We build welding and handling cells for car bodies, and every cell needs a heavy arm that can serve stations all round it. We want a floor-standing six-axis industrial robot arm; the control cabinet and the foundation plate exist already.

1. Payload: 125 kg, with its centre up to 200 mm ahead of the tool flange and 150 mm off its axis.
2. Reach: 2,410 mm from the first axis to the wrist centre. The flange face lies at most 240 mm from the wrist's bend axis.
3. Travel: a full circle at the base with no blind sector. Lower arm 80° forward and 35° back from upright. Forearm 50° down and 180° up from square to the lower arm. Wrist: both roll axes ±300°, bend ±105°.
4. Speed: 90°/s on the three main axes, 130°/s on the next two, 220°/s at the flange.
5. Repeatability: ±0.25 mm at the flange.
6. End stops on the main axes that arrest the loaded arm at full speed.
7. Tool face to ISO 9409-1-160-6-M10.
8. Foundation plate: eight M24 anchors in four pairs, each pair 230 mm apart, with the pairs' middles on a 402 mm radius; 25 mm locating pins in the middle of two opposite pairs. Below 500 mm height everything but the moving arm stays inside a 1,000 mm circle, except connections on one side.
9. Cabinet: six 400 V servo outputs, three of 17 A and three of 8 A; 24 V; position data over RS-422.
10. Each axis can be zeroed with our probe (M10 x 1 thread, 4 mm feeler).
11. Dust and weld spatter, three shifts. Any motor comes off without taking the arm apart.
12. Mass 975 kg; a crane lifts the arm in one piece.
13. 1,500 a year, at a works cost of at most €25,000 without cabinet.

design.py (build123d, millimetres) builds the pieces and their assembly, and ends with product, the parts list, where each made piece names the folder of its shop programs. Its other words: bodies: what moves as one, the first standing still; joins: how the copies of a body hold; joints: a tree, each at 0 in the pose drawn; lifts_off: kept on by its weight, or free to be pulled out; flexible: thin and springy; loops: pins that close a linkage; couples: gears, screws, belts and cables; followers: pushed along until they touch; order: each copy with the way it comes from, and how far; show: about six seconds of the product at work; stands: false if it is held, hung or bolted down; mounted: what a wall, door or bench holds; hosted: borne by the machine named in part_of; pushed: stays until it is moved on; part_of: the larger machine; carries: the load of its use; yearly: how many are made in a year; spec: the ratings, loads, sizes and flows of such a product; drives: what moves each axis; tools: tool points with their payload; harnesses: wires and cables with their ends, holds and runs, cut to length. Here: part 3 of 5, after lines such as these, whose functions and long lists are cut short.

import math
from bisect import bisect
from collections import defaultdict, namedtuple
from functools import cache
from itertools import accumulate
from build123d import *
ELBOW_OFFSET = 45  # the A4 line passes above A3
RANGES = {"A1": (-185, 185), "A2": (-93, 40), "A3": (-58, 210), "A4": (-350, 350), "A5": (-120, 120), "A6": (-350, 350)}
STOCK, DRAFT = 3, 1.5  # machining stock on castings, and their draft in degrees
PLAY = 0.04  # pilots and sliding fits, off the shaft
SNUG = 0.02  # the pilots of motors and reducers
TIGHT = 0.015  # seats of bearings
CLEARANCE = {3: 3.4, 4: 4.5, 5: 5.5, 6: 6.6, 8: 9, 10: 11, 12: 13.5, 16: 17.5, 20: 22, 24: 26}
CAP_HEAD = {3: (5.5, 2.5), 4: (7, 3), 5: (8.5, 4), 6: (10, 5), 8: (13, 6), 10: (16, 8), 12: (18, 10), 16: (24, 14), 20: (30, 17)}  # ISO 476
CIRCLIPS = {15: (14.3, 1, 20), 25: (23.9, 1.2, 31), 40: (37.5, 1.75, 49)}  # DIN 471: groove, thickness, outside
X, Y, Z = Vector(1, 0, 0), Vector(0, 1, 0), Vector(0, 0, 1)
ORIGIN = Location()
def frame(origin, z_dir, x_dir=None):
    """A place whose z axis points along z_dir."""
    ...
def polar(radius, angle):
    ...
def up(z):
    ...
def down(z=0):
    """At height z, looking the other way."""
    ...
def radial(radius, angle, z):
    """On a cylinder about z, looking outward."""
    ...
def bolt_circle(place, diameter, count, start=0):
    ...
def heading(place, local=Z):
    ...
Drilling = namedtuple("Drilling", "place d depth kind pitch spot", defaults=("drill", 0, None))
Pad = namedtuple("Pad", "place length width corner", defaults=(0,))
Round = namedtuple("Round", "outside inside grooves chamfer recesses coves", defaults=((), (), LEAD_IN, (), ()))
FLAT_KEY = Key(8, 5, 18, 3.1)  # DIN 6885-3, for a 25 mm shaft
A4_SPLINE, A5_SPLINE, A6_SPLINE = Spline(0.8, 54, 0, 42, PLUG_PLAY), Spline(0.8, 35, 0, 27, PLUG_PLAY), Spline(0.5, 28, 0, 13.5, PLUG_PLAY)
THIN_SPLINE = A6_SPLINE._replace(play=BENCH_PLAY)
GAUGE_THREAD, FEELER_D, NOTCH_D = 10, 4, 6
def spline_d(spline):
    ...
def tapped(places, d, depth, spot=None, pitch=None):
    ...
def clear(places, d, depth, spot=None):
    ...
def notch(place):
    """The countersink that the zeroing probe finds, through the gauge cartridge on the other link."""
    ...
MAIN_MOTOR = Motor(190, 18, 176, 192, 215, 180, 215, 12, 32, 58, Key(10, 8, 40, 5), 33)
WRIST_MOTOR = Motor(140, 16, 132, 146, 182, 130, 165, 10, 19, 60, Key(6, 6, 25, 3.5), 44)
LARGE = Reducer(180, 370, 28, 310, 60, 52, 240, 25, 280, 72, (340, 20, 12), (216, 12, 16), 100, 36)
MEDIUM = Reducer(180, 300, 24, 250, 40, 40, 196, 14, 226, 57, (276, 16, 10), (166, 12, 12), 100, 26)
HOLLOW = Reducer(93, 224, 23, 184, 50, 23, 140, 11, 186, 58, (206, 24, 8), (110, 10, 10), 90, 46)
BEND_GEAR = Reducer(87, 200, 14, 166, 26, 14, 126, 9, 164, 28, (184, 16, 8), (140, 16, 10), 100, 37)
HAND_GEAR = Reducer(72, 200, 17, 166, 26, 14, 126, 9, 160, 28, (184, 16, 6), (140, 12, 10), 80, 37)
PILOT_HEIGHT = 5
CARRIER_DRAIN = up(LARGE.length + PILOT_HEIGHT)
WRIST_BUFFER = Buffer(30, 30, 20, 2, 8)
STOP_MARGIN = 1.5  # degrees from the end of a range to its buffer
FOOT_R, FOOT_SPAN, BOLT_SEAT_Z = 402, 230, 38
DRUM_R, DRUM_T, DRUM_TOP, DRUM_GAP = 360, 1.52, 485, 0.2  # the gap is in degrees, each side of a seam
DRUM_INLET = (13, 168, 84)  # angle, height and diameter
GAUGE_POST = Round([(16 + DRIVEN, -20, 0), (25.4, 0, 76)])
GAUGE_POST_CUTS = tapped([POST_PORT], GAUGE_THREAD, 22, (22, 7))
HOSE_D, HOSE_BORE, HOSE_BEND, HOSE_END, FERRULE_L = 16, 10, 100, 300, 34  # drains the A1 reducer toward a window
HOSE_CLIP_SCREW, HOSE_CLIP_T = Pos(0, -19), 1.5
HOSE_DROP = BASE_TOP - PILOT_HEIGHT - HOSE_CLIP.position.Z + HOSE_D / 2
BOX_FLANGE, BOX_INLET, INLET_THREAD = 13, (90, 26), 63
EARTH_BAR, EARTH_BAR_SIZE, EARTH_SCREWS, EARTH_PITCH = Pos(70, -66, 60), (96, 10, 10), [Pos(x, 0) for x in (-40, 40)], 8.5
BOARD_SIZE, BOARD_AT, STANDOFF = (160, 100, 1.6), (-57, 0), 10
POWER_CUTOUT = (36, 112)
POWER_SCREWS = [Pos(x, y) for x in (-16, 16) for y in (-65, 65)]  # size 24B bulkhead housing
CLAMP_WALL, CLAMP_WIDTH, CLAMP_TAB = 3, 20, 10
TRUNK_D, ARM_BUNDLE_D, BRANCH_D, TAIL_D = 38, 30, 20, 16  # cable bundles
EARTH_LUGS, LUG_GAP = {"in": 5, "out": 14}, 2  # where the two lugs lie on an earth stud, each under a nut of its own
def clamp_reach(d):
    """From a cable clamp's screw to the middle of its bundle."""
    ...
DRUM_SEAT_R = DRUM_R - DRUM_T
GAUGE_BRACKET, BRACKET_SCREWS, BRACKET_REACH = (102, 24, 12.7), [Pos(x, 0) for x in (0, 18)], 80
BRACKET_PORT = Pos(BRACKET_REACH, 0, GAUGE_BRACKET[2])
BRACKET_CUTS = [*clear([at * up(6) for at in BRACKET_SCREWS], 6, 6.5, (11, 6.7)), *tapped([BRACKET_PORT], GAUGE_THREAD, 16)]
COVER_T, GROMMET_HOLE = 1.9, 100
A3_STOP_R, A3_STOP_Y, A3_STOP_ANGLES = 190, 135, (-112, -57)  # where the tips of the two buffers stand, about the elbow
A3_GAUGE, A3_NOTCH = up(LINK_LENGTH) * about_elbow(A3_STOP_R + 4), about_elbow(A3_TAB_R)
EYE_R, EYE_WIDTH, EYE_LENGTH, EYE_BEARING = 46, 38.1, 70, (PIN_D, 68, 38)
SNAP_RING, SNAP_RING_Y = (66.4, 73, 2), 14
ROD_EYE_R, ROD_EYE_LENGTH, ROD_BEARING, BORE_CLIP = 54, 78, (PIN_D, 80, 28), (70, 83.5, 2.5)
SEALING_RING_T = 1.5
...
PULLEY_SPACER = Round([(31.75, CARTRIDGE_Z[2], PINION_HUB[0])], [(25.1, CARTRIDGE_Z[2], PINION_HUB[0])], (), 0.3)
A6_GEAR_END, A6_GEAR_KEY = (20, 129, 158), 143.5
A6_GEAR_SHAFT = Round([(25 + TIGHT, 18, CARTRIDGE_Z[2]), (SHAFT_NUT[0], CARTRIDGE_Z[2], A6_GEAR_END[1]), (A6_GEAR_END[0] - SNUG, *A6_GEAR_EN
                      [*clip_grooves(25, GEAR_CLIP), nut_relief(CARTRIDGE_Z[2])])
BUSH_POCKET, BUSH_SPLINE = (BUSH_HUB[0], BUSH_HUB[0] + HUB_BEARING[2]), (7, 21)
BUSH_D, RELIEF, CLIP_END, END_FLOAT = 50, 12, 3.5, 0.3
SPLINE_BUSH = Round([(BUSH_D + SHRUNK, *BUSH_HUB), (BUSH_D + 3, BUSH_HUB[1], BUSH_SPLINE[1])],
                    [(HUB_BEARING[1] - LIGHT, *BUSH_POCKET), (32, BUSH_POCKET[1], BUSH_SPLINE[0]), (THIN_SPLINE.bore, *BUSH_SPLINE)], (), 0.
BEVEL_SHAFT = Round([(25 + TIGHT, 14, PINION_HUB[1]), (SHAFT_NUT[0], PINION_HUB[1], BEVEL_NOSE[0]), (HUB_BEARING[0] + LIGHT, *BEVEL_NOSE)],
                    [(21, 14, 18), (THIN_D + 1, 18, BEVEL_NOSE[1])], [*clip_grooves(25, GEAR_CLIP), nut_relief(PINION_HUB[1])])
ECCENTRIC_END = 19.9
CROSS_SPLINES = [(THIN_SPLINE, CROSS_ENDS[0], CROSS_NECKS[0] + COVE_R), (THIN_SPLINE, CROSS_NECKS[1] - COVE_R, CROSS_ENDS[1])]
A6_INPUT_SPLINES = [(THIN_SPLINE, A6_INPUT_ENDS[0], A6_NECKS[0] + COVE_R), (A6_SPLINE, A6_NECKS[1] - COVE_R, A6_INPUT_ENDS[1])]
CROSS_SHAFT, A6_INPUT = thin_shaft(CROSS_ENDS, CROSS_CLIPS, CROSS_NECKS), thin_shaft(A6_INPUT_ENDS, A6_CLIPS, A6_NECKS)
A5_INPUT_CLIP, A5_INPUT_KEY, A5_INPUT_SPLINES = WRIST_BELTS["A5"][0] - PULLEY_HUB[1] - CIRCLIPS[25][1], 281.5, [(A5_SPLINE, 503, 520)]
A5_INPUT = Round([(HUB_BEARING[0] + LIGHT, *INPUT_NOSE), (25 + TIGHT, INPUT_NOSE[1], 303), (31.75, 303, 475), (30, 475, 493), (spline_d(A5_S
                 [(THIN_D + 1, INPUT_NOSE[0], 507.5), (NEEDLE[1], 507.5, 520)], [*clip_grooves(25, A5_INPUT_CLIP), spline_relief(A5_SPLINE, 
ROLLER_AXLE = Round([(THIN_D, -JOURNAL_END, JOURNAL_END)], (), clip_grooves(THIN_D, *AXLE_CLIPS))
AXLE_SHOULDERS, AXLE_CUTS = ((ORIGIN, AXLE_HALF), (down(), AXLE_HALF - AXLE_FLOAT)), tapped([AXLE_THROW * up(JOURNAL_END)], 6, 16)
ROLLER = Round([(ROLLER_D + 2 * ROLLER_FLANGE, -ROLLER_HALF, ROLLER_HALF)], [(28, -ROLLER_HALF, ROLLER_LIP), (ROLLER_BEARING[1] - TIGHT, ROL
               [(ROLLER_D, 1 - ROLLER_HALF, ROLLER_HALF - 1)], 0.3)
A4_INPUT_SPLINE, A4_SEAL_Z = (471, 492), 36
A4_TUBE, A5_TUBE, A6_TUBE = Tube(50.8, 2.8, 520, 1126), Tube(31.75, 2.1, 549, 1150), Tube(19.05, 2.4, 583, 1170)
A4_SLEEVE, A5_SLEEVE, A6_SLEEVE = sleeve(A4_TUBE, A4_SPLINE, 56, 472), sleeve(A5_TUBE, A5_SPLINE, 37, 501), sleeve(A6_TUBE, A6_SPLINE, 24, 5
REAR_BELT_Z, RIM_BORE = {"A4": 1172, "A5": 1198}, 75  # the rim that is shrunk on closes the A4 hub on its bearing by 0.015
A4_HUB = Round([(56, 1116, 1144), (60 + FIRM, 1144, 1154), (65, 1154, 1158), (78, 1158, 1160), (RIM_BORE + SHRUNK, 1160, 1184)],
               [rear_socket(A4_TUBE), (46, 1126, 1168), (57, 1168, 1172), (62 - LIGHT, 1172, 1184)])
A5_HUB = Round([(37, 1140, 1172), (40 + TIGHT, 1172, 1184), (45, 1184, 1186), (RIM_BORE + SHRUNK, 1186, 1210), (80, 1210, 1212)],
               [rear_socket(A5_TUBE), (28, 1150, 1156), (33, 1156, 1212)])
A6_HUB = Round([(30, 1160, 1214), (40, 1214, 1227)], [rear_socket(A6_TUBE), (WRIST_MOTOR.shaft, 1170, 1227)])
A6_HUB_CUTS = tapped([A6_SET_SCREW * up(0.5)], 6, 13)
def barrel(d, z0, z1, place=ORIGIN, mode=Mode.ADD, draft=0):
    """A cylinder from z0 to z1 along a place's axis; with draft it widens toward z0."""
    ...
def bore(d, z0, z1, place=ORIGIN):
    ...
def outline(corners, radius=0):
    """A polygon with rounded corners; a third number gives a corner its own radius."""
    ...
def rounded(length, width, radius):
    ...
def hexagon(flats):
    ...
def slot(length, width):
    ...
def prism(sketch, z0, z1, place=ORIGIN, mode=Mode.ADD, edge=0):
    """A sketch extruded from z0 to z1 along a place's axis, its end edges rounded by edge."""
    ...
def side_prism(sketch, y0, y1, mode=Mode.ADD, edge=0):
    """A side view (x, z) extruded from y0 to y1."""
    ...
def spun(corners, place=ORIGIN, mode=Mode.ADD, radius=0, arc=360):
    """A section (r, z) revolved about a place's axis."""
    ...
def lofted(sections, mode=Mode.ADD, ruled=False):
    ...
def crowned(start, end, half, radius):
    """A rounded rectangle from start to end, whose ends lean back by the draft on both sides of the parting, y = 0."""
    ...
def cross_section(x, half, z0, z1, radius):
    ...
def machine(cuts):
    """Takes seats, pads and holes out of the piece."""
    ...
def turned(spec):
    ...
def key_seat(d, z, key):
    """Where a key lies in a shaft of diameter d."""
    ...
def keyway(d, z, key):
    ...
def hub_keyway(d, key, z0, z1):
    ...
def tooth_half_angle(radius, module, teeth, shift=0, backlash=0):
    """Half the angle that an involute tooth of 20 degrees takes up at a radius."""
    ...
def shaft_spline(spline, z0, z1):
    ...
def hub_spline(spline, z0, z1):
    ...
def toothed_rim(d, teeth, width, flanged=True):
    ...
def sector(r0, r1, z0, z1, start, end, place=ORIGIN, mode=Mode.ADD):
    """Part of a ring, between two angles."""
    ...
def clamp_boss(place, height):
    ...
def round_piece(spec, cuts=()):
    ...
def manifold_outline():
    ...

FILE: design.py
def make_manifold():
    with BuildPart() as manifold:
        extrude(manifold_outline(), MANIFOLD_T)
        machine(MANIFOLD_CUTS)
    return manifold.part


def make_gland():
    return round_piece(GLAND, GLAND_CUTS)


def make_piston():
    return round_piece(PISTON, PISTON_CUTS)


def make_piston_rod():
    return round_piece(PISTON_ROD, ROD_CUTS)


def eye_outline(radius, length):
    """With stock on its end face."""
    end = length + STOCK - 1
    return outline([(-radius, -radius, radius - 2), (radius, -radius, radius - 2), (radius, 22, 30), (22, end, 2), (-22, end, 2), (-radius, 22, 30)])


def make_cylinder_eye():
    with BuildPart() as eye:
        side_prism(eye_outline(EYE_R, EYE_LENGTH), -EYE_WIDTH / 2, EYE_WIDTH / 2)
        machine(EYE_CUTS)
    return eye.part


def make_rod_eye():
    with BuildPart() as eye:
        side_prism(eye_outline(ROD_EYE_R, ROD_EYE_LENGTH), -EYE_WIDTH / 2, EYE_WIDTH / 2)
        machine([*ROD_EYE_CUTS, ROD_EYE_GROOVE])
    return eye.part


def make_crank_pin():
    return round_piece(CRANK_PIN, PIN_CUTS)


def make_pivot_pin():
    return round_piece(PIVOT_PIN, PIN_CUTS)


def make_pivot_washer():
    return round_piece(WASHER)


def guard_bends():
    """The angle of each of the guard's bends."""
    ways = [math.degrees(math.atan2(b[1] - a[1], b[0] - a[0])) for a, b in zip(GUARD_PATH, GUARD_PATH[1:])]
    return [(b - a) % 360 for a, b in zip(ways, ways[1:])]

def make_accumulator_guard():
    """A strap over the accumulator; GUARD_PATH is its inner face."""
    bends = [0, *guard_bends(), 0]
    turns = list(accumulate(bends))
    shifts = [polar(GUARD_T / math.cos(math.radians(bend / 2)), turn - bend / 2) for bend, turn in zip(bends, turns)]
    inside = [(x, y, GUARD_BEND * bool(bend)) for (x, y), bend in zip(GUARD_PATH, bends)]
    outside = [(x + dx, y + dy, (GUARD_BEND + GUARD_T) * bool(bend)) for (x, y), (dx, dy), bend in zip(GUARD_PATH, shifts, bends)]
    with BuildPart() as guard:
        extrude(outline(inside + outside[::-1]), GUARD_WIDTH / 2, both=True)
        bore(CLEARANCE[8], 0, 500, frame((0, ACCUMULATOR_AT[0], 0), X))
    return guard.part


# ================================================================ forearm
def forearm_section(x, wall=0):
    (x0, low0, high0), (x1, low1, high1) = FOREARM_ROWS
    share = (x - x0) / (x1 - x0)
    return cross_section(x, FOREARM_HALF - wall, low0 + (low1 - low0) * share + wall, high0 + (high1 - high0) * share - wall, FOREARM_CORNER + 22 * (1 - share) - wall)


@cache
def forearm_outside():
    low, high = BAND_Z
    lug_from, lug_to = A3_STOP_ANGLES[1] + STOP_MARGIN + RANGES["A3"][1], A3_STOP_ANGLES[0] - STOP_MARGIN + RANGES["A3"][0] + 360
    with BuildPart() as skin:
        lofted([cross_section(-464, 98, -50, 143, 84), forearm_section(-425), forearm_section(BAND_X + 5)], ruled=True)
        spun([(0, STOCK), (NECK_D / 2, STOCK), (NECK_D / 2, -28, 20), (96, -52), (0, -52)], FOREARM_FACE)
        lofted([cross_section(BAND_X - 22, BAND_HALF - 12, low + 22, high - 22, 42),
                cross_section(BAND_X, BAND_HALF, low, high, 44),
                cross_section(FOREARM_REAR - 10, BAND_HALF, low, high, 44),
                cross_section(FOREARM_REAR - 2, BAND_HALF - 8, low + 1, high - 4, 36)], ruled=True)
        prism(rounded(148, 148, 14), -18, STOCK, WRIST_MOTORS["A6"] * down())
        for seat in PLATE_SEATS.values():
            prism(rounded(*MOTOR_PLATE[:2], 18), -8, STOCK, seat)
        for rows in HORNS:
            with BuildPart() as horn:
                lofted([up(z) * crowned(x0, x1, half, 16) for z, x0, x1, half in rows])
                fillet(horn.faces().sort_by(lambda face: abs(face.center().Z))[-1].edges(), 13)
        for rows in HORN_BLENDS:
            lofted([up(z) * crowned(x0, x1, half, radius) for (z, x0, x1, half), radius in zip(rows, (40, 16))], ruled=True)
        # boss of the A3 reducer, its stop lug, the tab for its notch, and the pad of the A3 motor
        barrel(2 * A3_BOSS_R, -A3_SEAT.position.Y, 31, A3_SEAT, draft=1)
        spun([(A3_BOSS_R - 8, -95), (A3_STOP_R + 22, -95), (A3_STOP_R + 22, -146, 4), (A3_BOSS_R - 8, -146, 4)], Rot(90, 0, lug_from), arc=lug_to - lug_from)
        prism(Pos(8, 0) * rounded(32, 20, 5), -6, 0, A3_NOTCH)
        lofted([A3_MOTOR * up(z) * rounded(side, side, 24) for z, side in ((-STOCK, 198), (20, 200))], ruled=True)
        for at in FOREARM_BOSSES:
            clamp_boss(at, 24)
    return skin.part


@cache
def forearm_room():
    low, high = BAND_Z
    with BuildPart() as room:  # for the shafts and belts
        lofted([cross_section(-446, 82, -37, 127, 72), forearm_section(-418, FOREARM_WALL), forearm_section(BULKHEAD_X[0], FOREARM_WALL)], ruled=True)
        prism(rounded(high - low - 28, 2 * BAND_HALF - 30, 30), BULKHEAD_X[1], FOREARM_REAR - REAR_WALL, frame((0, 0, (low + high) / 2), X), edge=4)
        for rows in HORNS:
            (root, x0, x1, half), (tip, x2, x3, narrow) = rows[0], rows[-1]
            way = math.copysign(1, tip)
            lofted([Pos((x0 + x1) / 2 - 1, 0, root - way * 3) * rounded(x1 - x0 - 24, 2 * half - 26, 8),
                    Pos((x2 + x3) / 2 - 2, 0, tip - way * 14) * rounded(x3 - x2 - 22, 2 * narrow - 24, 6)])
        bore(2 * A3_BOSS_R - 4, -56, 40, A3_SEAT)
        prism(rounded(high - low - 60, 150, 10), BULKHEAD_X[1], FOREARM_REAR - REAR_WALL - 10, frame((0, 0, (low + high) / 2), X))
        prism(rounded(190, 190, 20), 0, 30, A3_MOTOR, Mode.SUBTRACT)
        for at in FOREARM_BOSSES:
            bore(26, -26, 0, at)
        for seat in PLATE_SEATS.values():
            for screw in PLATE_SCREWS:  # their bosses run out to the side walls
                prism(Pos(math.copysign(15, screw.position.X), 0) * slot(52, 22), -26, 0, seat * screw, Mode.SUBTRACT)
        barrel(170, -50, STOCK, FOREARM_FACE)
        barrel(MAIN_MOTOR.pilot - 2 * STOCK, -STOCK, 40, A3_MOTOR)
        barrel(78, -30, 2, FOREARM_CAP)
        for axis, at in WRIST_MOTORS.items():
            barrel(WRIST_MOTOR.pilot - 2 * STOCK, -STOCK, 30, at)
            barrel(72 if axis == "A6" else 50, 70, 145 if axis == "A6" else 110, at)
        barrel(62, -A3_BOSS_R, BULKHEAD_X[1], frame((0, 0, ELBOW_OFFSET), X))  # the way of the A4 shaft's sleeve
    return room.part


def a3_cup():
    """The room of the A3 reducer."""
    cored = MEDIUM.spigot / 2 - STOCK
    with BuildPart() as cup:
        spun([(0, 70), (152, 70), (154, 31), (153, STOCK), (cored, STOCK), (cored, -20), (127, -21), (127, -43), (17, -43), (17, -56), (0, -56)], A3_SEAT)
    return cup.part


@cache
def forearm_casting():
    with BuildPart() as casting:
        add(forearm_outside())
        add(forearm_room(), mode=Mode.SUBTRACT)
        add(a3_cup(), mode=Mode.SUBTRACT)
    return casting.part


def make_forearm():
    with BuildPart() as forearm:
        add(forearm_casting())
        machine(FOREARM_CUTS)
    return forearm.part


def motor_plate_blank():
    inward, outward = PLATE_SLIDE
    with BuildSketch() as blank:
        RectangleRounded(*MOTOR_PLATE[:2], 18)
        Circle(WRIST_MOTOR.pilot / 2 + 0.15, mode=Mode.SUBTRACT)
        with Locations(*[at * Pos(0, -(inward + outward) / 2) for at in PLATE_SCREWS]):
            SlotCenterToCenter(outward - inward, CLEARANCE[8], rotation=90, mode=Mode.SUBTRACT)
    return blank.sketch


def make_motor_plate():
    with BuildPart() as plate:
        extrude(motor_plate_blank(), MOTOR_PLATE[2])
        machine(MOTOR_PLATE_CUTS)
    return plate.part


def drive_tube(tube):
    with BuildPart() as shaft:
        barrel(tube.d, tube.start, tube.end)
        bore(tube.d - 2 * tube.wall, tube.start, tube.end)
    return shaft.part


def spline_sleeve(spec, spline):
    with BuildPart() as hub:
        turned(spec)
        hub_spline(spline, *spec.inside[0][1:])
    return hub.part


def make_a4_drive_tube():
    return drive_tube(A4_TUBE)


def make_a5_drive_tube():
    return drive_tube(A5_TUBE)


def make_a6_drive_tube():
    return drive_tube(A6_TUBE)


def make_a4_spline_sleeve():
    return spline_sleeve(A4_SLEEVE, A4_SPLINE)


def make_a5_spline_sleeve():
    return spline_sleeve(A5_SLEEVE, A5_SPLINE)


def make_a6_spline_sleeve():
    return spline_sleeve(A6_SLEEVE, A6_SPLINE)


def make_a4_shaft_hub():
    return round_piece(A4_HUB)


def make_a5_shaft_hub():
    return round_piece(A5_HUB)


def make_a6_shaft_hub():
    with BuildPart() as hub:
        turned(A6_HUB)
        hub_keyway(WRIST_MOTOR.shaft, WRIST_MOTOR.key, A6_HUB.outside[0][1], A6_HUB.outside[-1][2])
        machine(A6_HUB_CUTS)
    return hub.part


# ================================================================ wrist
def make_wrist_neck():
    return round_piece(WRIST_NECK, NECK_CUTS)


def belt_case_outline(inset=0):
    radius, half, rear = BELT_CASE_R - inset, BELT_CASE_HALF - inset, BELT_CASE_X - inset
    with BuildSketch() as sketch:
        with BuildLine():
            ThreePointArc(polar(radius, 89.3), (-radius, 0), polar(radius, -89.3))
            Polyline(polar(radius, -89.3), (rear, -half), (rear, half), polar(radius, 89.3))
        make_face()
        fillet(sketch.vertices().group_by(Axis.X)[-1], 30 - inset)
    return sketch.sketch


def belt_room_outline(inset=0):
    radius, rear = BELT_ROOM_R - inset, BELT_CASE_X - BELT_RIM - inset
    with BuildSketch() as sketch:
        with BuildLine():
            ThreePointArc((0, radius), (-radius, 0), (0, -radius))
            Polyline((0, -radius), (rear, -radius), (rear, radius), (0, radius))
        make_face()
        fillet(sketch.vertices().group_by(Axis.X)[-1], 14 - inset)
    return sketch.sketch


def throat_outline():
    near, far = FORK_Y
    with BuildSketch() as sketch:
        with Locations((THROAT_X, (near + far) / 2)):
            Ellipse(THROAT_DEPTH, (far - near) / 2)
            Rectangle(300, far - near, align=(Align.MAX, Align.CENTER))
    return sketch.sketch


@cache
def wrist_outside():
    with BuildPart() as skin:
        lofted([Plane.YZ.offset(x) * outline([(near, -high), (far, -low), (far, low), (near, high)], radius) for x, near, far, high, low, radius in WRIST_ROWS])
        prism(outline([(-10, CHEEK_CREASE[1]), (*CHEEK_CREASE, 20), CHEEK_SLOPE_END, (CHEEK_SLOPE_END[0] + 30, CHEEK_SLOPE_END[1]), (260, -150), (-10, -150)]), -100, 100, mode=Mode.SUBTRACT)
        spun([(0, STOCK), (CHEEK_R - 5, STOCK), (CHEEK_R, -6, 8), (CHEEK_R, -30), (0, -30)], CHEEK_FACE)
        barrel(HOLLOW.output + 3, -9, STOCK, WRIST_FACE)
        prism(belt_case_outline(), -110, STOCK, BELT_FACE)
        lofted([WRIST_CAP * up(z) * rounded(length, height, radius) for z, length, height, radius in CAP_PAD_ROWS], ruled=True)
        prism(throat_outline(), -100, 100, mode=Mode.SUBTRACT)
        barrel(BEND_GEAR.output, -CHEEK_T - STOCK, -10, CHEEK_FACE)
        for at in WRIST_BUFFERS:
            barrel(36, -24, 0, at, draft=8)
        prism(Pos(-6, 0) * slot(42, 30), -14, STOCK, A5_GAUGE)  # ear for the A5 gauge
    return skin.part


@cache
def wrist_room():
    half = BELT_ROOM_R
    with BuildPart() as room:  # the dry belt chamber
        prism(belt_room_outline(), BELT_FLOOR_Y - BELT_FACE_Y, 20, BELT_FACE, edge=2.5)
        prism(outline([(-half, -half, 58), (half, -half, 58), (half, 126, 4), (-half, 126, 4)]), -BELT_WELL[1], -BELT_WELL[0], frame((0, 0, 0), -X, Z))
        prism(outline([(157, 140), (161, 90), (180, 70), (215, 50), (215, 140)], 6), -half, half)
        barrel(123, -45, -23, WRIST_FACE)
        barrel(84, -30, STOCK, WRIST_FACE)
        barrel(50, -50, STOCK, WRIST_CAP)
        barrel(119, -10, 20, SUPPORT_SEAT)
        for at in SUPPORT_KEEPERS:
            bore(11, -1, 2, at)
    return room.part


@cache
def wrist_casting():
    with BuildPart() as casting:
        add(wrist_outside())
        add(wrist_room(), mode=Mode.SUBTRACT)
        bore(BEND_GEAR.pilot - 2 * STOCK, -CHEEK_T - STOCK, STOCK, CHEEK_FACE)
    return casting.part


def make_wrist_body():
    with BuildPart() as body:
        add(wrist_casting())
        bore(BEND_GEAR.output + 2, -CHEEK_T - STOCK, -CHEEK_T, CHEEK_FACE)  # back face for the A5 reducer
        machine(WRIST_CUTS)
    return body.part


BELT_COVER_BOLTS = [Pos(*at, BELT_COVER_GRIP) for at in BELT_SCREWS]
BELT_COVER_CUTS = [Pad(Pos((BELT_CASE_X - BELT_CASE_R) / 2, 0) * down(), BELT_CASE_X + BELT_CASE_R + 10, 2 * BELT_CASE_R + 10),
                   *clear(BELT_COVER_BOLTS, 6, BELT_COVER_GRIP + 0.5, (14, BELT_COVER_H - BELT_COVER_GRIP))]


def belt_cover_room():
    roof = BELT_COVER_H - BELT_COVER_T
    with BuildPart() as room:
        lofted([up(z) * belt_room_outline(inset) for z, inset in ((-STOCK, 0), (roof - 4, 0.5), (roof, 5))], ruled=True)
        barrel(BELT_DOME[0], roof, roof + BELT_DOME[1], draft=10)
    return room.part


@cache
def belt_cover_casting():
    with BuildPart() as cover:
        lofted([up(z) * belt_case_outline(inset) for z, inset in BELT_COVER_ROWS], ruled=True)
        barrel(BELT_DOME[0] + 2 * BELT_COVER_T, BELT_COVER_H, BELT_COVER_H + BELT_DOME[1], draft=10)
        add(belt_cover_room(), mode=Mode.SUBTRACT)
    return cover.part


def make_belt_cover():
    with BuildPart() as cover:
        add(belt_cover_casting())
        machine(BELT_COVER_CUTS)
    return cover.part


def gasket_blank():
    with BuildSketch() as blank:
        add(belt_case_outline())
        add(belt_room_outline(), mode=Mode.SUBTRACT)
        with Locations(*BELT_SCREWS):
            Circle(3.5, mode=Mode.SUBTRACT)
    return blank.sketch


def make_belt_cover_gasket():
    with BuildPart() as gasket:
        extrude(gasket_blank(), GASKET_T)
    return gasket.part


@cache
def swivel_outside():
    near, far, nose = SWIVEL_FACES
    with BuildPart() as skin:
        spun([(0, near - STOCK), (SWIVEL_R, near - STOCK), (SWIVEL_R, far - 3, 22), (56, far - 3), (55, far + STOCK), (0, far + STOCK)], CARTRIDGES[0])
        spun([(0, 10), (NOSE_R - 8, 10), (NOSE_R - 6, 90), (NOSE_R, 125, 60), (NOSE_R, nose + STOCK), (0, nose + STOCK)], CARTRIDGES[1])
        prism(rounded(20, 64, 4), -16, STOCK, GAUGE_PAD)
        barrel(14, -16, 0, A5_NOTCH, draft=5)
        bore(2 * SWIVEL_R + 2, STOCK, 40, A5_SEAT)
    return skin.part


@cache
def swivel_room():
    (near, far, nose), cored = SWIVEL_FACES, BEND_GEAR.spigot / 2 - STOCK
    with BuildPart() as room:  # for the gears
        spun([(0, near - STOCK), (cored, near - STOCK), (cored, near + 25), (SWIVEL_ROOM_R, near + 36), (SWIVEL_ROOM_R, far - 17, 14), (0, far - 17)], CARTRIDGES[0])
        for at in CARTRIDGES:
            bore(102, far - 26, far + 10, at)
        spun([(0, far + STOCK), (53, far + STOCK), (56, 114), (cored, 116, 5), (cored, nose + STOCK), (0, nose + STOCK)], CARTRIDGES[1])
        for at in CARTRIDGES:
            barrel(62, 50, far + STOCK, at)
    return room.part


@cache
def swivel_casting():
    with BuildPart() as casting:
        add(swivel_outside())
        add(swivel_room(), mode=Mode.SUBTRACT)
    return casting.part


def make_swivel_housing():
    with BuildPart() as housing:
        add(swivel_casting())
        machine(SWIVEL_CUTS)
    return housing.part


def make_round_cover():
    with BuildPart() as cover:
        turned(ROUND_COVER)
        prism(rounded(COVER_FLAT.length, COVER_FLAT.width, 0), 0, 10, COVER_FLAT.place, Mode.SUBTRACT)
        machine(ROUND_COVER_CUTS)
    return cover.part


def make_bearing_cartridge():
    return round_piece(CARTRIDGE, CARTRIDGE_CUTS)


def shim_blank():
    with BuildSketch() as blank:
        Circle(SHIM_D / 2)
        Circle(CARTRIDGE_D / 2 + 0.25, mode=Mode.SUBTRACT)
        with Locations(*bolt_circle(ORIGIN, *CARTRIDGE_SCREWS)):
            Circle(3.5, mode=Mode.SUBTRACT)
    return blank.sketch


def make_cartridge_shim():
    with BuildPart() as shim:
        extrude(shim_blank(), SHIM_T)
    return shim.part


def make_tool_flange():
    return round_piece(TOOL_FLANGE, FLANGE_CUTS)


def make_gauge_cartridge():
    return round_piece(GAUGE_CARTRIDGE, GAUGE_CUTS)


def make_gauge_post():
    return round_piece(GAUGE_POST, GAUGE_POST_CUTS)


def gauge_block_blank():
    return Pos(GAUGE_BLOCK_AT, 0) * rounded(*GAUGE_BLOCK[:2], 8)


def make_gauge_block():
    with BuildPart() as block:
        extrude(gauge_block_blank(), GAUGE_BLOCK[2])
        machine(GAUGE_BLOCK_CUTS)
    return block.part


def gauge_bracket_blank():
    return Pos(BRACKET_REACH / 2, 0) * rounded(*GAUGE_BRACKET[:2], 8)


def make_gauge_bracket():
    with BuildPart() as bracket:
        extrude(gauge_bracket_blank(), GAUGE_BRACKET[2])
        machine(BRACKET_CUTS)
    return bracket.part


BEVEL_KEYWAYS = [(25, z, FLAT_KEY) for z in (GEAR_KEY, PINION_HUB[0] + FLAT_KEY.length / 2 + 0.1)]
A6_GEAR_KEYWAYS = [BEVEL_KEYWAYS[0], (A6_GEAR_END[0], A6_GEAR_KEY, WRIST_MOTOR.key)]
A5_INPUT_KEYWAYS = [(25, A5_INPUT_KEY, FLAT_KEY)]
BUSH_KEYWAYS = [(BUSH_D, sum(BUSH_HUB) / 2, FLAT_KEY)]


def wrist_shaft(spec, keyways=(), splines=()):
    with BuildPart() as shaft:
        turned(spec)
        for way in keyways:
            keyway(*way)
        for spline in splines:
            shaft_spline(*spline)
    return shaft.part


def make_bevel_shaft():
    return wrist_shaft(BEVEL_SHAFT, BEVEL_KEYWAYS)


def make_a6_gear_shaft():
    return wrist_shaft(A6_GEAR_SHAFT, A6_GEAR_KEYWAYS)


def make_cross_shaft():
    return wrist_shaft(CROSS_SHAFT, splines=CROSS_SPLINES)


def make_a5_input_shaft():
    return wrist_shaft(A5_INPUT, A5_INPUT_KEYWAYS, A5_INPUT_SPLINES)


def make_a6_input_shaft():
    return wrist_shaft(A6_INPUT, splines=A6_INPUT_SPLINES)


def make_pulley_spacer():
    return round_piece(PULLEY_SPACER)


def make_spline_bush():
    with BuildPart() as bush:
        turned(SPLINE_BUSH)
        hub_spline(THIN_SPLINE, *BUSH_SPLINE)
        keyway(*BUSH_KEYWAYS[0])
    return bush.part


def driver_slot(top):
    width, depth = DRIVER_SLOT
    prism(rounded(30, width, 0), -depth, 0, top, Mode.SUBTRACT)


def make_roller_axle():
    with BuildPart() as axle:
        turned(ROLLER_AXLE)
        for end, z in AXLE_SHOULDERS:
            spun([(JOURNAL_D / 2, z), (THIN_D, z), (THIN_D, JOURNAL_END), (JOURNAL_D / 2, JOURNAL_END)], AXLE_THROW * end, Mode.SUBTRACT)
        driver_slot(AXLE_THROW * down(-JOURNAL_END))
        machine(AXLE_CUTS)
    return axle.part


def make_axle_bush():
    with BuildPart() as bush:
        turned(AXLE_BUSH)
        driver_slot(up(BUSH_FLANGE))
    return bush.part


def make_deflection_roller():
    return round_piece(ROLLER)


# ================================================================ bought parts, to their catalogue sizes
def make_cap_screw(d, length):
    head, flats = CAP_HEAD[d]
    with BuildPart() as screw:
        spun([(0, -length), (d / 2, -length), (d / 2, 0), (head / 2, 0), (head / 2, 0.9 * d), (head / 2 - 0.1 * d, d), (0, d)])
        prism(hexagon(flats), 0.45 * d, d, mode=Mode.SUBTRACT)
    return screw.part


def make_button_screw(d, length):
    with BuildPart() as screw:
        spun([(0, -length), (d / 2, -length), (d / 2, 0), (0.875 * d, 0), (0.875 * d, 0.1 * d), (0.65 * d, 0.4 * d), (0.4 * d, 0.55 * d), (0, 0.55 * d)])
        prism(hexagon(2 * d / 3), 0.15 * d, d, mode=Mode.SUBTRACT)
    return screw.part


def make_anchor_bolt():
    """Drawn down to the floor; its thread goes on into the foundation"""
    with BuildPart() as bolt:
        barrel(24, -BOLT_SEAT_Z - 4, 0)
        prism(hexagon(36), 0, 15)
    return bolt.part


def make_stud(d, length):
    with BuildPart() as stud:
        barrel(d, -length, 0)
    return stud.part

def make_diamond_pin():
    """Four flats on its head leave two lands, which face along y."""
    head, slope = DOWEL_LENGTH / 2, math.tan(math.radians(DIAMOND_FLANK))
    across = (DIAMOND_LAND + slope * math.sqrt(DIAMOND_D ** 2 - DIAMOND_LAND ** 2)) / 2
    with BuildPart() as pin:
        turned(Round([(DIAMOND_D, -head, 0)]))
        prism(outline([(across, 0), (0, across / slope), (-across, 0), (0, -across / slope)]), -head, 0, mode=Mode.INTERSECT)
        barrel(DOWEL_D + TIGHT, -DOWEL_LENGTH, -head)
    return pin.part


def make_ring(inside, outside, width):
    """Washers, bushes and needle bearings."""
    with BuildPart() as ring:
        spun([(inside / 2, 0), (outside / 2, 0), (outside / 2, width), (inside / 2, width)])
    return ring.part


def raceway(r, width, play):
    return [(r, 0.3 * width + play), (r - 1, 0.3 * width + play), (r - 1, 0.7 * width - play), (r, 0.7 * width - play)]


def make_inner_ring(inside, outside, width):
    r0, r1 = inside / 2, (inside + 0.32 * (outside - inside)) / 2
    with BuildPart() as ring:
        spun([(r0, 0), (r1, 0), *raceway(r1, width, 0), (r1, width), (r0, width)])
    return ring.part


def make_outer_ring(inside, outside, width):
    """With its balls and shields, which stand back from the faces."""
    r0, r1, r2 = (inside + 0.32 * (outside - inside)) / 2 + 0.02, (outside - 0.3 * (outside - inside)) / 2, outside / 2
    with BuildPart() as ring:
        spun([(r0, 0.5), (r1, 0.5), (r1, 0), (r2, 0), (r2, width), (r1, width), (r1, width - 0.5), (r0, width - 0.5), *raceway(r0, width, 0.02)[::-1]])
    return ring.part


def make_grooved_outer_ring():
    root, outside, thickness = SNAP_RING
    with BuildPart() as ring:
        add(make_outer_ring(*EYE_BEARING))
        for side in (up, down):
            sector(root / 2, outside / 2, SNAP_RING_Y, SNAP_RING_Y + thickness + 0.2, 0, 360, side(EYE_BEARING[2] / 2), Mode.SUBTRACT)
    return ring.part


def make_key(key):
    with BuildPart() as bar:
        prism(slot(key.length, key.width + TIGHT), 0, key.height)
    return bar.part


def make_open_ring(inside, outside, thickness):
    with BuildPart() as clip:
        sector(inside / 2, outside / 2, 0, thickness, 195, 525)
    return clip.part


def make_circlip(d):
    root, thickness, outside = CIRCLIPS[d]
    return make_open_ring(root, outside, thickness)


def make_grease_nipple():
    with BuildPart() as nipple:
        spun([(0.8, -5.5), (3, -5.5), (3, 4), (2.2, 6), (2.2, 7), (3.25, 8.2), (2, 10.5), (0.8, 10.5)])
        prism(hexagon(7), 0, 3)
        bore(1.6, 0, 3)
    return nipple.part


def make_lip_seal(inside, outside, width, bite=0.5):
    """Drawn free: the lip is smaller than its shaft by the bite, and the rubber case larger than its bore."""
    r0, r1 = inside / 2, outside / 2 + 0.12
    with BuildPart() as seal:
        spun([(r0 + 0.8, 0), (r1, 0), (r1, width), (r1 - 1, width), (r1 - 1, 2), (r0 + 2, 2), (r0 + 1.5, width - 1), (r0 - bite, width - 1), (r0 - bite, width - 2.5)])
    return seal.part


def make_o_ring(inside, cord):
    with BuildPart() as ring:
        Torus((inside + cord) / 2, cord / 2)
    return ring.part


def make_cup_seal(inside, outside, width):
    """A U-section with its lips toward +z, drawn free: each stands 0.4 beyond its groove."""
    r0, r1 = inside / 2, outside / 2
    with BuildPart() as seal:
        spun([(r0, 0), (r1, 0), (r1, 0.4 * width), (r1 + 0.4, width - 1), (r1 - 1.2, width), ((r0 + r1) / 2, 0.55 * width),
              (r0 + 1.2, width), (r0 - 0.4, width - 1), (r0, 0.4 * width)])
    return seal.part


def make_screw_plug(d, length):
    with BuildPart() as plug:
        barrel(d, -length, 0)
        barrel(d + 5, 0, 3)
        prism(hexagon(d / 2), 3 - 0.45 * d, 3, mode=Mode.SUBTRACT)
    return plug.part


def make_vent_filter():
    with BuildPart() as vent:
        barrel(5, -5, 0)
        prism(hexagon(8), 0, 3.5)
        barrel(6, 3.5, 5)
        bore(3, -5, 3.5)
    return vent.part


HOSE_SOCKET = frame((0, HOSE_END, -HOSE_DROP), Y)


def make_drain_hose():
    bend = frame((0, HOSE_BEND, HOSE_BEND - HOSE_DROP), X, -Y)
    with BuildPart() as hose:
        for d, mode in ((HOSE_D, Mode.ADD), (HOSE_BORE, Mode.SUBTRACT)):
            barrel(d, HOSE_BEND - HOSE_DROP, -FERRULE_L, mode=mode)
            add(bend * Solid.make_torus(HOSE_BEND, d / 2, major_angle=90), mode=mode)
            barrel(d, HOSE_BEND - HOSE_END, 0, HOSE_SOCKET, mode)
    return hose.part


def make_hose_end(male):
    with BuildPart() as end:
        barrel(21, 0, FERRULE_L - 14)
        prism(hexagon(22), FERRULE_L - 14, FERRULE_L)
        barrel(16, FERRULE_L, FERRULE_L + 12) if male else bore(16, FERRULE_L - 15, FERRULE_L)
        bore(HOSE_BORE, 0, FERRULE_L + 12)
    return end.part


def make_hose_clip():
    r, t, foot = HOSE_D / 2, HOSE_CLIP_T, HOSE_CLIP_SCREW.position.Y - 8
    with BuildPart() as clip:
        prism(outline([(foot, 0), (-r, 0, 2), (-r, HOSE_D, r - 0.5), (r, HOSE_D, r - 0.5), (r, 4), (r + t, 4), (r + t, HOSE_D + t, r + 1),
                       (-r - t, HOSE_D + t, r + 1), (-r - t, t), (foot, t)]), -8, 8, Plane.YZ.location)
        bore(CLEARANCE[6], 0, t, HOSE_CLIP_SCREW)
    return clip.part


def make_port_fitting(d, length, flats, top):
    """The filling valve and the rupture disc holder: stud, hexagon and cap."""
    with BuildPart() as fitting:
        barrel(d, -length, 0)
        prism(hexagon(flats), 0, 9)
        spun([(0, 9), (flats / 2 - 1.5, 9), (flats / 2 - 1.5, top, 2), (0, top)])
    return fitting.part


def make_breather():
    with BuildPart() as breather:
        spun([(0, -10), (8, -10), (8, 0), (11, 0), (11, 22, 2), (0, 22)])
        spun([(0, 0), (7, 0), (7, 30), (22, 30, 10), (22, 86, 16), (0, 86)], frame((0, 0, 12), X))
    return breather.part


def make_closing_cap(d, spigot):
    ribs = [(spigot / 2 + out, z - drop) for z in (-2, -6) for out, drop in ((0, 0), (0.4, 0), (0, 3))]
    with BuildPart() as cap:
        spun([(0, 4), (d / 2, 3, 2), (d / 2, 0), (spigot / 2, 0), *ribs, (spigot / 2 - 1, -10), (spigot / 2 - 3, -10), (spigot / 2 - 3, 1), (0, 1)])
    return cap.part


def make_buffer_plate(buffer):
    with BuildPart() as plate:
        if buffer is WRIST_BUFFER:
            barrel(buffer.width, 0, buffer.plate)
            barrel(buffer.screw, -10, 0)
        else:
            prism(rounded(buffer.width, buffer.depth, 3), 0, buffer.plate)
            bore(CLEARANCE[buffer.screw], 0, buffer.plate)
    return plate.part


def make_buffer_pad(buffer):
    with BuildPart() as pad:
        if buffer is WRIST_BUFFER:
            spun([(0, buffer.plate), (buffer.width / 2, buffer.plate), (buffer.width / 2, buffer.height, 2), (0, buffer.height)])
        else:
            prism(rounded(buffer.width, buffer.depth, 3), buffer.plate, buffer.height)
            bore(CAP_HEAD[buffer.screw][0] + 1, 0, buffer.height)
    return pad.part


def make_accumulator():
    r = ACCUMULATOR_D / 2
    with BuildPart() as vessel:
        spun([(5, -12.5), (10, -12.5), (10, SEALING_RING_T), (20, SEALING_RING_T), (20, 9), (r, 22, 82), (r, ACCUMULATOR_L - 20, 82),
              (16, ACCUMULATOR_L - 6), (16, ACCUMULATOR_L), (4, ACCUMULATOR_L),
              (4, ACCUMULATOR_L - 14), (0, ACCUMULATOR_L - 14), (0, ACCUMULATOR_L - 18), (r - 7, ACCUMULATOR_L - 26, 76), (r - 7, 28, 76), (5, 15)])
        spun([(r - 2, 170), (r + 0.8, 172), (r + 0.8, 176), (r - 2, 178)])  # weld seam
    return vessel.part


def make_pressure_gauge():
    with BuildPart() as gauge:
        barrel(12, -10, 0)
        prism(hexagon(17), 0, 10)
        spun([(0, 10), (25, 10, 3), (25, 36), (22, 36), (22, 34), (0, 34)])
    return gauge.part


def motor_sockets(motor):
    """The mouths of a motor's power and resolver sockets."""
    if motor is MAIN_MOTOR:
        return [frame((106, y, z), Y) for y, z in ((12, -128), (-18, -186))]
    return [Pos(82, y, -140) for y in (31, -24)]


def octagon(flats, diagonal):
    with BuildSketch() as sketch:
        Rectangle(flats, flats)
        Rectangle(diagonal, diagonal, rotation=45, mode=Mode.INTERSECT)
        fillet(sketch.vertices(), 6)
    return sketch.sketch


def motor_rooms(motor):
    """Diameter, from and to of the magnets, the brake and the resolver"""
    rear = -motor.length
    return (0.55 * motor.body, rear + 78, -30), (0.7 * motor.body, rear + 36, rear + 68), (52, rear + 8, rear + 28)


def make_motor_case(motor):
    rear = -motor.length
    with BuildPart() as case:
        prism(rounded(motor.flange, motor.flange, 0.1 * motor.flange), -motor.flange_t, 0, edge=2)
        barrel(motor.pilot - SNUG, 0, 4)
        prism(octagon(motor.body - 4, motor.corners - 4), rear + 10, -motor.flange_t)
        prism(octagon(motor.body, motor.corners), rear + 62, -motor.flange_t - 22, edge=1.5)
        prism(octagon(motor.body, motor.corners), rear + 6, rear + 58, edge=3)
        prism(octagon(motor.body - 14, motor.corners - 18), rear, rear + 12, edge=3)
        barrel(30, rear - 12, rear)
        for mouth in motor_sockets(motor):
            prism(Pos(-4, 0) * rounded(40, 34, 7), -34, 0, mouth)
            barrel(23, 0, 10, mouth)
        for at in bolt_circle(ORIGIN, motor.circle, 4, 45):
            bore(CLEARANCE[motor.screw], -motor.flange_t, 0, at)
        bore(motor.shaft + PLAY, rear + 7.9, 4)
        for room in motor_rooms(motor):
            bore(*room)
    return case.part


def make_motor_rotor(motor):
    d, z0, z1 = motor_rooms(motor)[0]
    with BuildPart() as rotor:
        barrel(motor.shaft, 8 - motor.length, motor.shaft_l)
        barrel(d - 1.5, z0 + 0.1, z1 - 0.1)
        keyway(motor.shaft, motor.key_z, motor.key)
        if motor is MAIN_MOTOR:
            bore(8, motor.shaft_l - 20, motor.shaft_l)
    return rotor.part


def make_motor_brake(motor):
    d, z0, z1 = motor_rooms(motor)[1]
    return round_piece(Round([(d, z0, z1)], [(motor.shaft + 1, z0, z1)]))


def make_motor_resolver(motor):
    d, z0, z1 = motor_rooms(motor)[2]
    return round_piece(Round([(d, z0, z1)], [(motor.shaft + 1, z0, z1)]))


def make_motor_plug(d, length):
    return round_piece(Round([(d, 0, 20), (d - 3, 20, length - 14), (d - 1, length - 14, length)], [(23, 0, 11)], (), 0.8))


ECCENTRIC = (-16, 4)  # where the input drives the cycloid discs
CARRIER_SHOULDER = 6  # on the diameter, outside each main bearing


def main_bearing_z(gear):
    """Where a reducer's two main bearings and its output seal begin."""
    return -gear.spigot_l + 5, gear.top - 6 - gear.race, gear.top - 6


def make_reducer_case(gear):
    low, high, _ = main_bearing_z(gear)
    circle, count, screw = gear.case_bolts
    seat = gear.core + 2 * gear.race
    with BuildPart() as case:
        barrel(gear.spigot - SNUG, -gear.spigot_l, gear.top)
        barrel(gear.flange, 0, gear.length - 2 if gear is HAND_GEAR else gear.flange_t)
        bore(gear.output + 2, gear.top, gear.length)
        bore(gear.core + 3, -gear.spigot_l, gear.top)
        bore(seat, -gear.spigot_l, low + gear.race)
        bore(seat, high, gear.top)
        if gear is BEND_GEAR:  # a spider round the input; through its windows the reducer shares the swivel's oil
            spun([(gear.bore / 2, -27.5), (80, -27.5), (80, -gear.spigot_l), (gear.bore / 2, -gear.spigot_l)])
            for angle in range(0, 360, 60):
                sector(26, seat / 2 + 1, -28, -gear.spigot_l, angle - 22, angle + 22, mode=Mode.SUBTRACT)
        spun([(gear.spigot / 2 - 2.5, -12), (gear.spigot, -12), (gear.spigot, -8), (gear.spigot / 2 - 2.5, -8)], mode=Mode.SUBTRACT)
        machine(clear(bolt_circle(up(gear.flange_t), circle, count), screw, gear.flange_t, (CAP_HEAD[screw][0] + 1, 12)))
        if gear is BEND_GEAR:  # jacking holes
            machine([Drilling(at, 6, gear.flange_t) for at in bolt_circle(up(gear.flange_t), circle, 2, 6.5 * 360 / count)])
        if gear is HAND_GEAR:
            bore(FEELER_D + 2, -45, 0, A6_SIGHT)
    return case.part


def carrier_holes(gear):
    circle, count, screw = gear.output_bolts
    if gear is HOLLOW:
        return clear(bolt_circle(down(-22), circle, count, 180 / count), screw, gear.length + 22, (17, 28))
    drain = tapped([CARRIER_DRAIN], 16, 20, pitch=1.5) * (gear is LARGE)
    return tapped(bolt_circle(up(gear.length), circle, count, 180 / count), screw, min(2 * screw + 2, gear.length - 15)) + drain


def make_reducer_carrier(gear):
    """The output carrier, with the cranks and cycloid discs that it holds."""
    low, _, seal = main_bearing_z(gear)
    with BuildPart() as carrier:
        barrel(gear.core + CARRIER_SHOULDER, 1 - gear.spigot_l, low - PLAY)
        barrel(gear.core, low - PLAY, seal + PLAY)
        barrel(gear.core + CARRIER_SHOULDER, seal + PLAY, gear.top + 1)
        barrel(gear.output, gear.top + 1, gear.length)
        if gear is BEND_GEAR:
            bore(gear.pilot, gear.length - PILOT_HEIGHT, gear.length)
        else:
            barrel(gear.pilot - PLAY, gear.length, gear.length + PILOT_HEIGHT)
        if gear is HOLLOW:  # the nose holds the front bearing of the A5 input shaft
            shoulder, groove = NOSE_SEAT
            turned(Round([(60, gear.length, NOSE_END)], [(gear.bore - 4, gear.length, shoulder), (47 - TIGHT, shoulder, NOSE_END)],
                         recesses=[(NOSE_RING[1], groove, groove + NOSE_RING[2] + 0.1)]))
            bore(gear.bore - 4, 0, shoulder)
            bore(62, A4_SEAL_Z, A4_SEAL_Z + 8)
            machine([notch(radial(gear.output / 2, A4_GAUGE_ANGLE, A4_NOTCH_Z))])
        if gear is HAND_GEAR:
            aside = abs(A6_GAUGE.position.Y)
            machine([notch(A6_SIGHT * up(A6_SIGHT.position.Y + math.sqrt((gear.output / 2) ** 2 - aside ** 2)))])
        if gear is LARGE:  # the oil runs down through the carrier and across it to the drain
            bore(12, -gear.spigot_l, 14, Pos(60, 0))
            bore(12, -gear.core, gear.core, radial(0, 0, 14))
        bore(gear.bore, -gear.spigot_l, gear.length if gear is BEND_GEAR else gear.length - 8)
        bore(gear.bore + 8, ECCENTRIC[0] - 0.05, ECCENTRIC[1] + 0.05)
        machine(carrier_holes(gear))
    return carrier.part


def make_main_bearing(gear):
    return make_ring(gear.core + PLAY, gear.core + 2 * gear.race, gear.race)


def make_output_seal(gear):
    return make_lip_seal(gear.core + CARRIER_SHOULDER, gear.core + 2 * gear.race, 6, 1)


INPUT_LENGTH = {LARGE: 112, MEDIUM: 185}


def make_input_gear(gear):
    """Sits on the motor's shaft; z is measured from the motor's flange."""
    length, shaft = INPUT_LENGTH[gear], MAIN_MOTOR.shaft_l
    with BuildPart() as pinion:
        turned(Round([(45, 6, shaft + 8), (gear.bore - 1, shaft + 8, length)], [(MAIN_MOTOR.shaft, 6, shaft), (9, shaft, length - 13), (14, length - 13, length)], (), 1))
        hub_keyway(MAIN_MOTOR.shaft, MAIN_MOTOR.key, 6, shaft - 2)
    return pinion.part


def make_a4_eccentric_shaft():
    front, rear = [NECK_X - z for z in A4_INPUT_SPLINE]
    outside = [(spline_d(A4_SPLINE), rear, front), (45, front, ECCENTRIC[0]), (HOLLOW.bore + 8 - PLAY, *ECCENTRIC), (45, ECCENTRIC[1], 49.9)]
    return wrist_shaft(Round(outside, [(37, rear, rear + 16), (34, rear + 16, 49.9)]), splines=[(A4_SPLINE, rear, front)])


def make_eccentric_shaft(gear):
    """That of A5 is splined to the cross shaft; that of A6 is keyed to its gear shaft."""
    d, start, end = A6_GEAR_END
    inside = ([(THIN_D + PLAY, -28, 0), (THIN_SPLINE.bore, 0, ECCENTRIC_END)] if gear is BEND_GEAR
              else [(d, A6_SEAT.position.X + start + 1, A6_SEAT.position.X + end + 1)])
    with BuildPart() as shaft:
        turned(Round([(gear.bore - PLAY, inside[0][1], ECCENTRIC_END)], inside, (), 0.3))
        spun([(17, ECCENTRIC[0]), (22, ECCENTRIC[0]), (22, ECCENTRIC[1]), (17, ECCENTRIC[1])])
        hub_spline(THIN_SPLINE, *inside[1][1:]) if gear is BEND_GEAR else hub_keyway(d, WRIST_MOTOR.key, *inside[0][1:])
    return shaft.part


def make_mitre_gear(hand):
    """Spiral teeth, right-handed for 1 and left-handed for -1; the cone's apex is the origin."""
    cone, lean = MITRE_MODULE * MITRE_TEETH / math.sqrt(2), math.sqrt(0.5)
    toe = 1 - MITRE_FACE / cone

    def heel(height, scale=1):
        return (cone + height * MITRE_MODULE) * lean * scale, (cone - height * MITRE_MODULE) * lean * scale

    def gap(distance):
        corners, twist = [], hand * math.tan(math.radians(MITRE_SPIRAL)) * math.log(distance / (cone - MITRE_FACE / 2)) / lean
        for side, heights in ((1, (-1.25, -0.6, 0, 0.6, 1.2)), (-1, (1.2, 0.6, 0, -0.6, -1.25))):
            for height in heights:
                half = tooth_half_angle(cone + height * MITRE_MODULE, MITRE_MODULE, MITRE_TEETH / lean, backlash=0.1) / lean
                r, z = heel(height)
                ray = Vector(*polar(r, side * (180 / MITRE_TEETH - math.degrees(half))), z)
                corners.append(ray * (distance / ((ray.X + ray.Z) * lean)))
        return Rot(0, 0, math.degrees(twist)) * Wire.make_polygon(corners)

    groove = Solid.make_loft([gap(cone * toe - 1.5 + (MITRE_FACE + 3.5) * k / 3) for k in range(4)])
    with BuildPart() as gear:
        spun([(12.5, MITRE_Z[0]), (16, MITRE_Z[0]), heel(-2, toe), heel(1, toe), heel(1), heel(-2.5), (21, 36), (21, MITRE_Z[1] - 2), (16, MITRE_Z[1] - 2), (16, MITRE_Z[1]), (12.5, MITRE_Z[1])])
        add([Rot(0, 0, 360 * (k + 0.25) / MITRE_TEETH) * groove for k in range(MITRE_TEETH)], mode=Mode.SUBTRACT)
        hub_keyway(25, FLAT_KEY, 0, MITRE_Z[1])
    return gear.part


def make_shaft_nut():
    """Without its locking screws"""
    d, outside, height = SHAFT_NUT
    with BuildPart() as nut:
        spun([(d / 2, 0), (outside / 2 - 3, 0), (outside / 2, 1.5), (outside / 2, height), (d / 2, height)])
        for angle in range(0, 360, 90):
            prism(Pos(outside / 2, 0) * rounded(4, 5, 0), 0, height, Rot(0, 0, angle), Mode.SUBTRACT)
    return nut.part


SET_SCREW = radial(WRIST_MOTOR.shaft / 2 + 10, 90, 18)


def make_motor_pulley():
    """Without flanges, so that it slides into its belt."""
    with BuildPart() as pulley:
        toothed_rim(PULLEY_D, PULLEY_TEETH, PULLEY_WIDTH, flanged=False)
        barrel(40, PULLEY_WIDTH / 2, 34.5)
        bore(WRIST_MOTOR.shaft, -20, 40)
        hub_keyway(WRIST_MOTOR.shaft, WRIST_MOTOR.key, -20, 40)
        bore(6, -12, 2, SET_SCREW)
    return pulley.part


def make_shaft_pulley():
    with BuildPart() as pulley:
        toothed_rim(SHAFT_PULLEY_D, SHAFT_PULLEY_TEETH, PULLEY_WIDTH)
        bore(RIM_BORE, -PULLEY_WIDTH, PULLEY_WIDTH)
    return pulley.part


def make_wrist_pulley(d, hub):
    """A rim on a web, whose holes let a key through to the screws of the cartridge."""
    with BuildPart() as pulley:
        toothed_rim(WRIST_PULLEY_D, WRIST_PULLEY_TEETH, WRIST_PULLEY_WIDTH)
        for side in (ORIGIN, down()):
            bore(104, 2.5, WRIST_PULLEY_WIDTH, side)
        barrel(d + 7, *hub)
        barrel(d + 13, hub[0] + 2, hub[1] - 2)
        for at in bolt_circle(ORIGIN, *CARTRIDGE_SCREWS):
            bore(16, -3, 3, at)
        bore(d, *hub)
        hub_keyway(d, FLAT_KEY, *hub)
    return pulley.part


def make_motor_belt():
    """Drawn from its back to the land between its teeth"""
    slant = math.degrees(math.acos((SHAFT_PULLEY_D - PULLEY_D) / 2 / MOTOR_SPACING))
    with BuildPart() as belt:
        with BuildSketch():
            for extra, mode in ((BELT_T, Mode.ADD), (0, Mode.SUBTRACT)):
                large = [polar(SHAFT_PULLEY_D / 2 + extra, a) for a in (slant, 180, -slant)]
                small = [Vector(polar(PULLEY_D / 2 + extra, a)) + X * MOTOR_SPACING for a in (-slant, 0, slant)]
                with BuildLine():
                    ThreePointArc(*large)
                    Line(large[-1], small[0])
                    ThreePointArc(*small)
                    Line(small[-1], large[0])
                make_face(mode=mode)
        extrude(amount=BELT_WIDTH / 2, both=True)
    return belt.part


def make_wrist_belt(axis):
    """Each strand twists a quarter turn to its roller, and back again to the driven pulley.
    Drawn to the tips of its teeth, and on the pulleys to the land between them"""
    (x, y), (axle_x, axle_y) = WRIST_BELTS[axis], AXLES[axis]
    back, land, tips = BELT_T - BELT_CORD, -BELT_CORD, -BELT_CORD - BELT_GROOVE[1]

    def section(inner, offset=0):
        return [(offset + r, side * WRIST_BELT_WIDTH / 2) for r, side in ((inner, -1), (back, -1), (back, 1), (inner, 1))]

    def twist(pulley, roller, hand):
        run = Vector(roller) - Vector(pulley)
        place = frame(pulley, run, Z * pulley[2])
        stations = [(0, 0), *[(4 + (run.length - 8) * k / 6, 15 * k) for k in range(7)], (run.length, 90)]
        lofted([place * up(s) * Rot(0, 0, hand * turn) * outline(section(tips if turn else land)) for s, turn in stations], ruled=True)

    with BuildPart() as belt:
        spun(section(land, STRAND_Z), frame((x, 0, 0), X, Z), arc=180)
        for side in (-1, 1):
            z = side * STRAND_Z
            twist((x, 0, z), (x, axle_y, z), side)
            spun(section(tips, ROLLER_PATH_R), Pos(axle_x, axle_y, z), arc=90)
            twist((0, y, z), (axle_x, y, z), -side)
        spun(section(land, STRAND_Z), frame((0, y, 0), -Y, Z), arc=180)
    return belt.part


def make_cable_clamp(d):
    """Drawn and fitted closed; the fitter opens it to lay the cables in"""
    outside = d / 2 + CLAMP_WALL
    eye = frame((0, clamp_reach(d), outside), X)
    with BuildPart() as clamp:
        prism(Pos(0, (clamp_reach(d) - 9) / 2) * rounded(CLAMP_WIDTH, clamp_reach(d) + 9, 0), 0, CLAMP_WALL - 1)
        barrel(2 * outside - 0.2, -CLAMP_WIDTH / 2, CLAMP_WIDTH / 2, eye)
        bore(d, -CLAMP_WIDTH, CLAMP_WIDTH, eye)
        bore(CLEARANCE[8], 0, CLAMP_WALL)
    return clamp.part


def make_grommet():
    r = GROMMET_HOLE / 2
    with BuildPart() as grommet:
        spun([(r - 7, -4, 4), (r + 3, -4), (r + 3, 0), (r, 0), (r, COVER_T), (r + 6, COVER_T), (r + 6, COVER_T + 4), (r - 7, COVER_T + 4, 4)])
    return grommet.part


def make_drum_grommet():
    """As it lies in the curved wall."""
    angle, z, d = DRUM_INLET
    hole = radial(DRUM_R, angle, z)
    with BuildPart() as grommet:
        barrel(d + 6, -14, 6, hole)
        spun([(DRUM_SEAT_R - 0.1, 0), (DRUM_R + 0.1, 0), (DRUM_R + 0.1, DRUM_TOP), (DRUM_SEAT_R - 0.1, DRUM_TOP)], Rot(0, 0, 180), Mode.SUBTRACT)
        barrel(d - 0.4, -14, 6, hole)
        spun([(DRUM_SEAT_R - 3, 0), (DRUM_R + 3, 0), (DRUM_R + 3, DRUM_TOP), (DRUM_SEAT_R - 3, DRUM_TOP)], Rot(0, 0, 180), Mode.INTERSECT)
        bore(d - 14, -14, 6, hole)
    return grommet.part


def make_standoff():
    with BuildPart() as standoff:
        prism(hexagon(5.5), 0, STANDOFF)
        barrel(3, -6, 0)
        bore(3, STANDOFF - 7, STANDOFF)
    return standoff.part


def make_power_socket():
    """Without its contacts and locking levers"""
    with BuildPart() as socket:
        prism(rounded(45, 140, 4), 0, 4)
        prism(rounded(43, 120, 5), 4, 29)
        prism(rounded(POWER_CUTOUT[0] - 2, POWER_CUTOUT[1] - 2, 3), -18, 0)
        prism(rounded(35, 107, 3), 14, 29, mode=Mode.SUBTRACT)
        for at in POWER_SCREWS:
            bore(CLEARANCE[4], 0, 4, at)
    return socket.part


def make_data_socket():
    with BuildPart() as socket:
        barrel(20, -14, 0)
        prism(hexagon(27), 0, 6)
        barrel(23, 6, 24)
        bore(19, 10, 24)
    return socket.part


def make_lock_nut(d, flats, height):
    with BuildPart() as nut:
        prism(hexagon(flats), 0, height)
        bore(d, 0, height)
    return nut.part


def make_cable_gland():
    """Its insert seals each cable and grips each screen; the thirteen holes are drawn as one"""
    with BuildPart() as gland:
        barrel(INLET_THREAD, 0, 16)
        prism(hexagon(70), -8, 0)
        spun([(0, -28), (33, -28, 8), (33, -8), (0, -8)])
        bore(TRUNK_D, -28, 0)
        bore(54, 0, 16)
    return gland.part


def make_earth_bar():
    length, width, height = EARTH_BAR_SIZE
    with BuildPart() as bar:
        prism(rounded(length, width, 0), 0, height)
        for at in EARTH_SCREWS:
            bore(CLEARANCE[5], 0, height, at)
        for k in range(8):
            x = (k - 3.5) * EARTH_PITCH
            barrel(6, height, height + 3, Pos(x, 0))
            bore(5.5, -width, width, frame((x, 0, height / 2), Y))
    return bar.part


def make_earth_stud():
    """With its two nuts"""
    with BuildPart() as stud:
        barrel(8, -12, 25)
        prism(hexagon(14), 0, EARTH_LUGS["in"])
        for z in EARTH_LUGS.values():
            prism(hexagon(13), z + LUG_GAP, z + LUG_GAP + 7)
    return stud.part


# ================================================================ places of the copies, in the order of assembly
PLACES, BODIES, JOINS = defaultdict(list), defaultdict(list), []


def copy(piece, body, place):
    PLACES[piece].append(place)
    BODIES[body].append(last(piece))
    return last(piece)


def last(piece):
    return f"{piece}-{len(PLACES[piece])}"


def put(names, way, travel):
    return {"put": names, "from": list(way), "travel": travel}


def fit(piece, body, *places, way=Z, travel=60, join=None):
    """A step that brings copies of a piece to their places; way is in the piece's own frame."""
    names = [copy(piece, body, place) for place in places]
    if join:
        JOINS.extend([name, last(join[0]), join[1]] for name in names)
    return put(names, heading(places[0], way), travel)


def each(piece, body, places, **how):
    """One step a copy, for copies that come from different sides."""
    return [fit(piece, body, place, **how) for place in places]


def screws(d, length, body, places, travel=None, kind="Screw"):
    return fit(f"{kind} M{d}x{length}", body, *places, travel=travel or length + 20)


def ring_screws(piece, body, face, ring, lift, out):
    """Screws that are brought in from the side, then driven along their holes."""
    return [{"put": [copy(piece, body, face * at)], "path": [list(heading(face) * lift), list(heading(face, at.position.normalized()) * out)]} for at in ring]


def group(name, steps, way, travel):
    return [{"group": name, "steps": steps}, put([f"@{name}"], way, travel)]


def bearing(name, housing, shaft, place, way=Z, travel=40, pressed=()):
    """housing and shaft are bodies; pressed names the pieces that the outer and the inner ring are tight on."""
    rings = [copy(f"{name} outer ring", housing, place), copy(f"{name} inner ring", shaft, place)]
    JOINS.extend([ring, last(seat), "press"] for ring, seat in zip(rings, pressed) if seat)
    return put(rings, heading(place, way), travel)


def keepers(body, places):
    """Washers that lap over a bearing's outer ring."""
    return [fit("Keeper washer", body, *places, travel=100), screws(6, 12, body, [at * up(1.6) for at in places], 100, "Button screw")]


def keys(body, shaft, place, keyways):
    return [fit(f"Key {key.width}x{key.height}x{key.length}", body, place * key_seat(d, z, key), travel=10, join=(shaft, "press")) for d, z, key in keyways]


def circlip(d, body, place, way=Z, travel=12):
    return fit(f"Circlip {d}", body, place, way=way, travel=travel)


def gauge(body, place, name="Gauge"):
    return [fit(f"{name} cartridge", body, place, travel=20), fit(f"{name} plug", body, place * up(GAUGE_TOP), travel=12)]


def gauge_bracket(body, place):
    return [fit("Gauge bracket", body, place, travel=30), screws(6, 16, body, [place * at * up(6) for at in BRACKET_SCREWS], kind="Painted screw"),
            *gauge(body, place * BRACKET_PORT)]
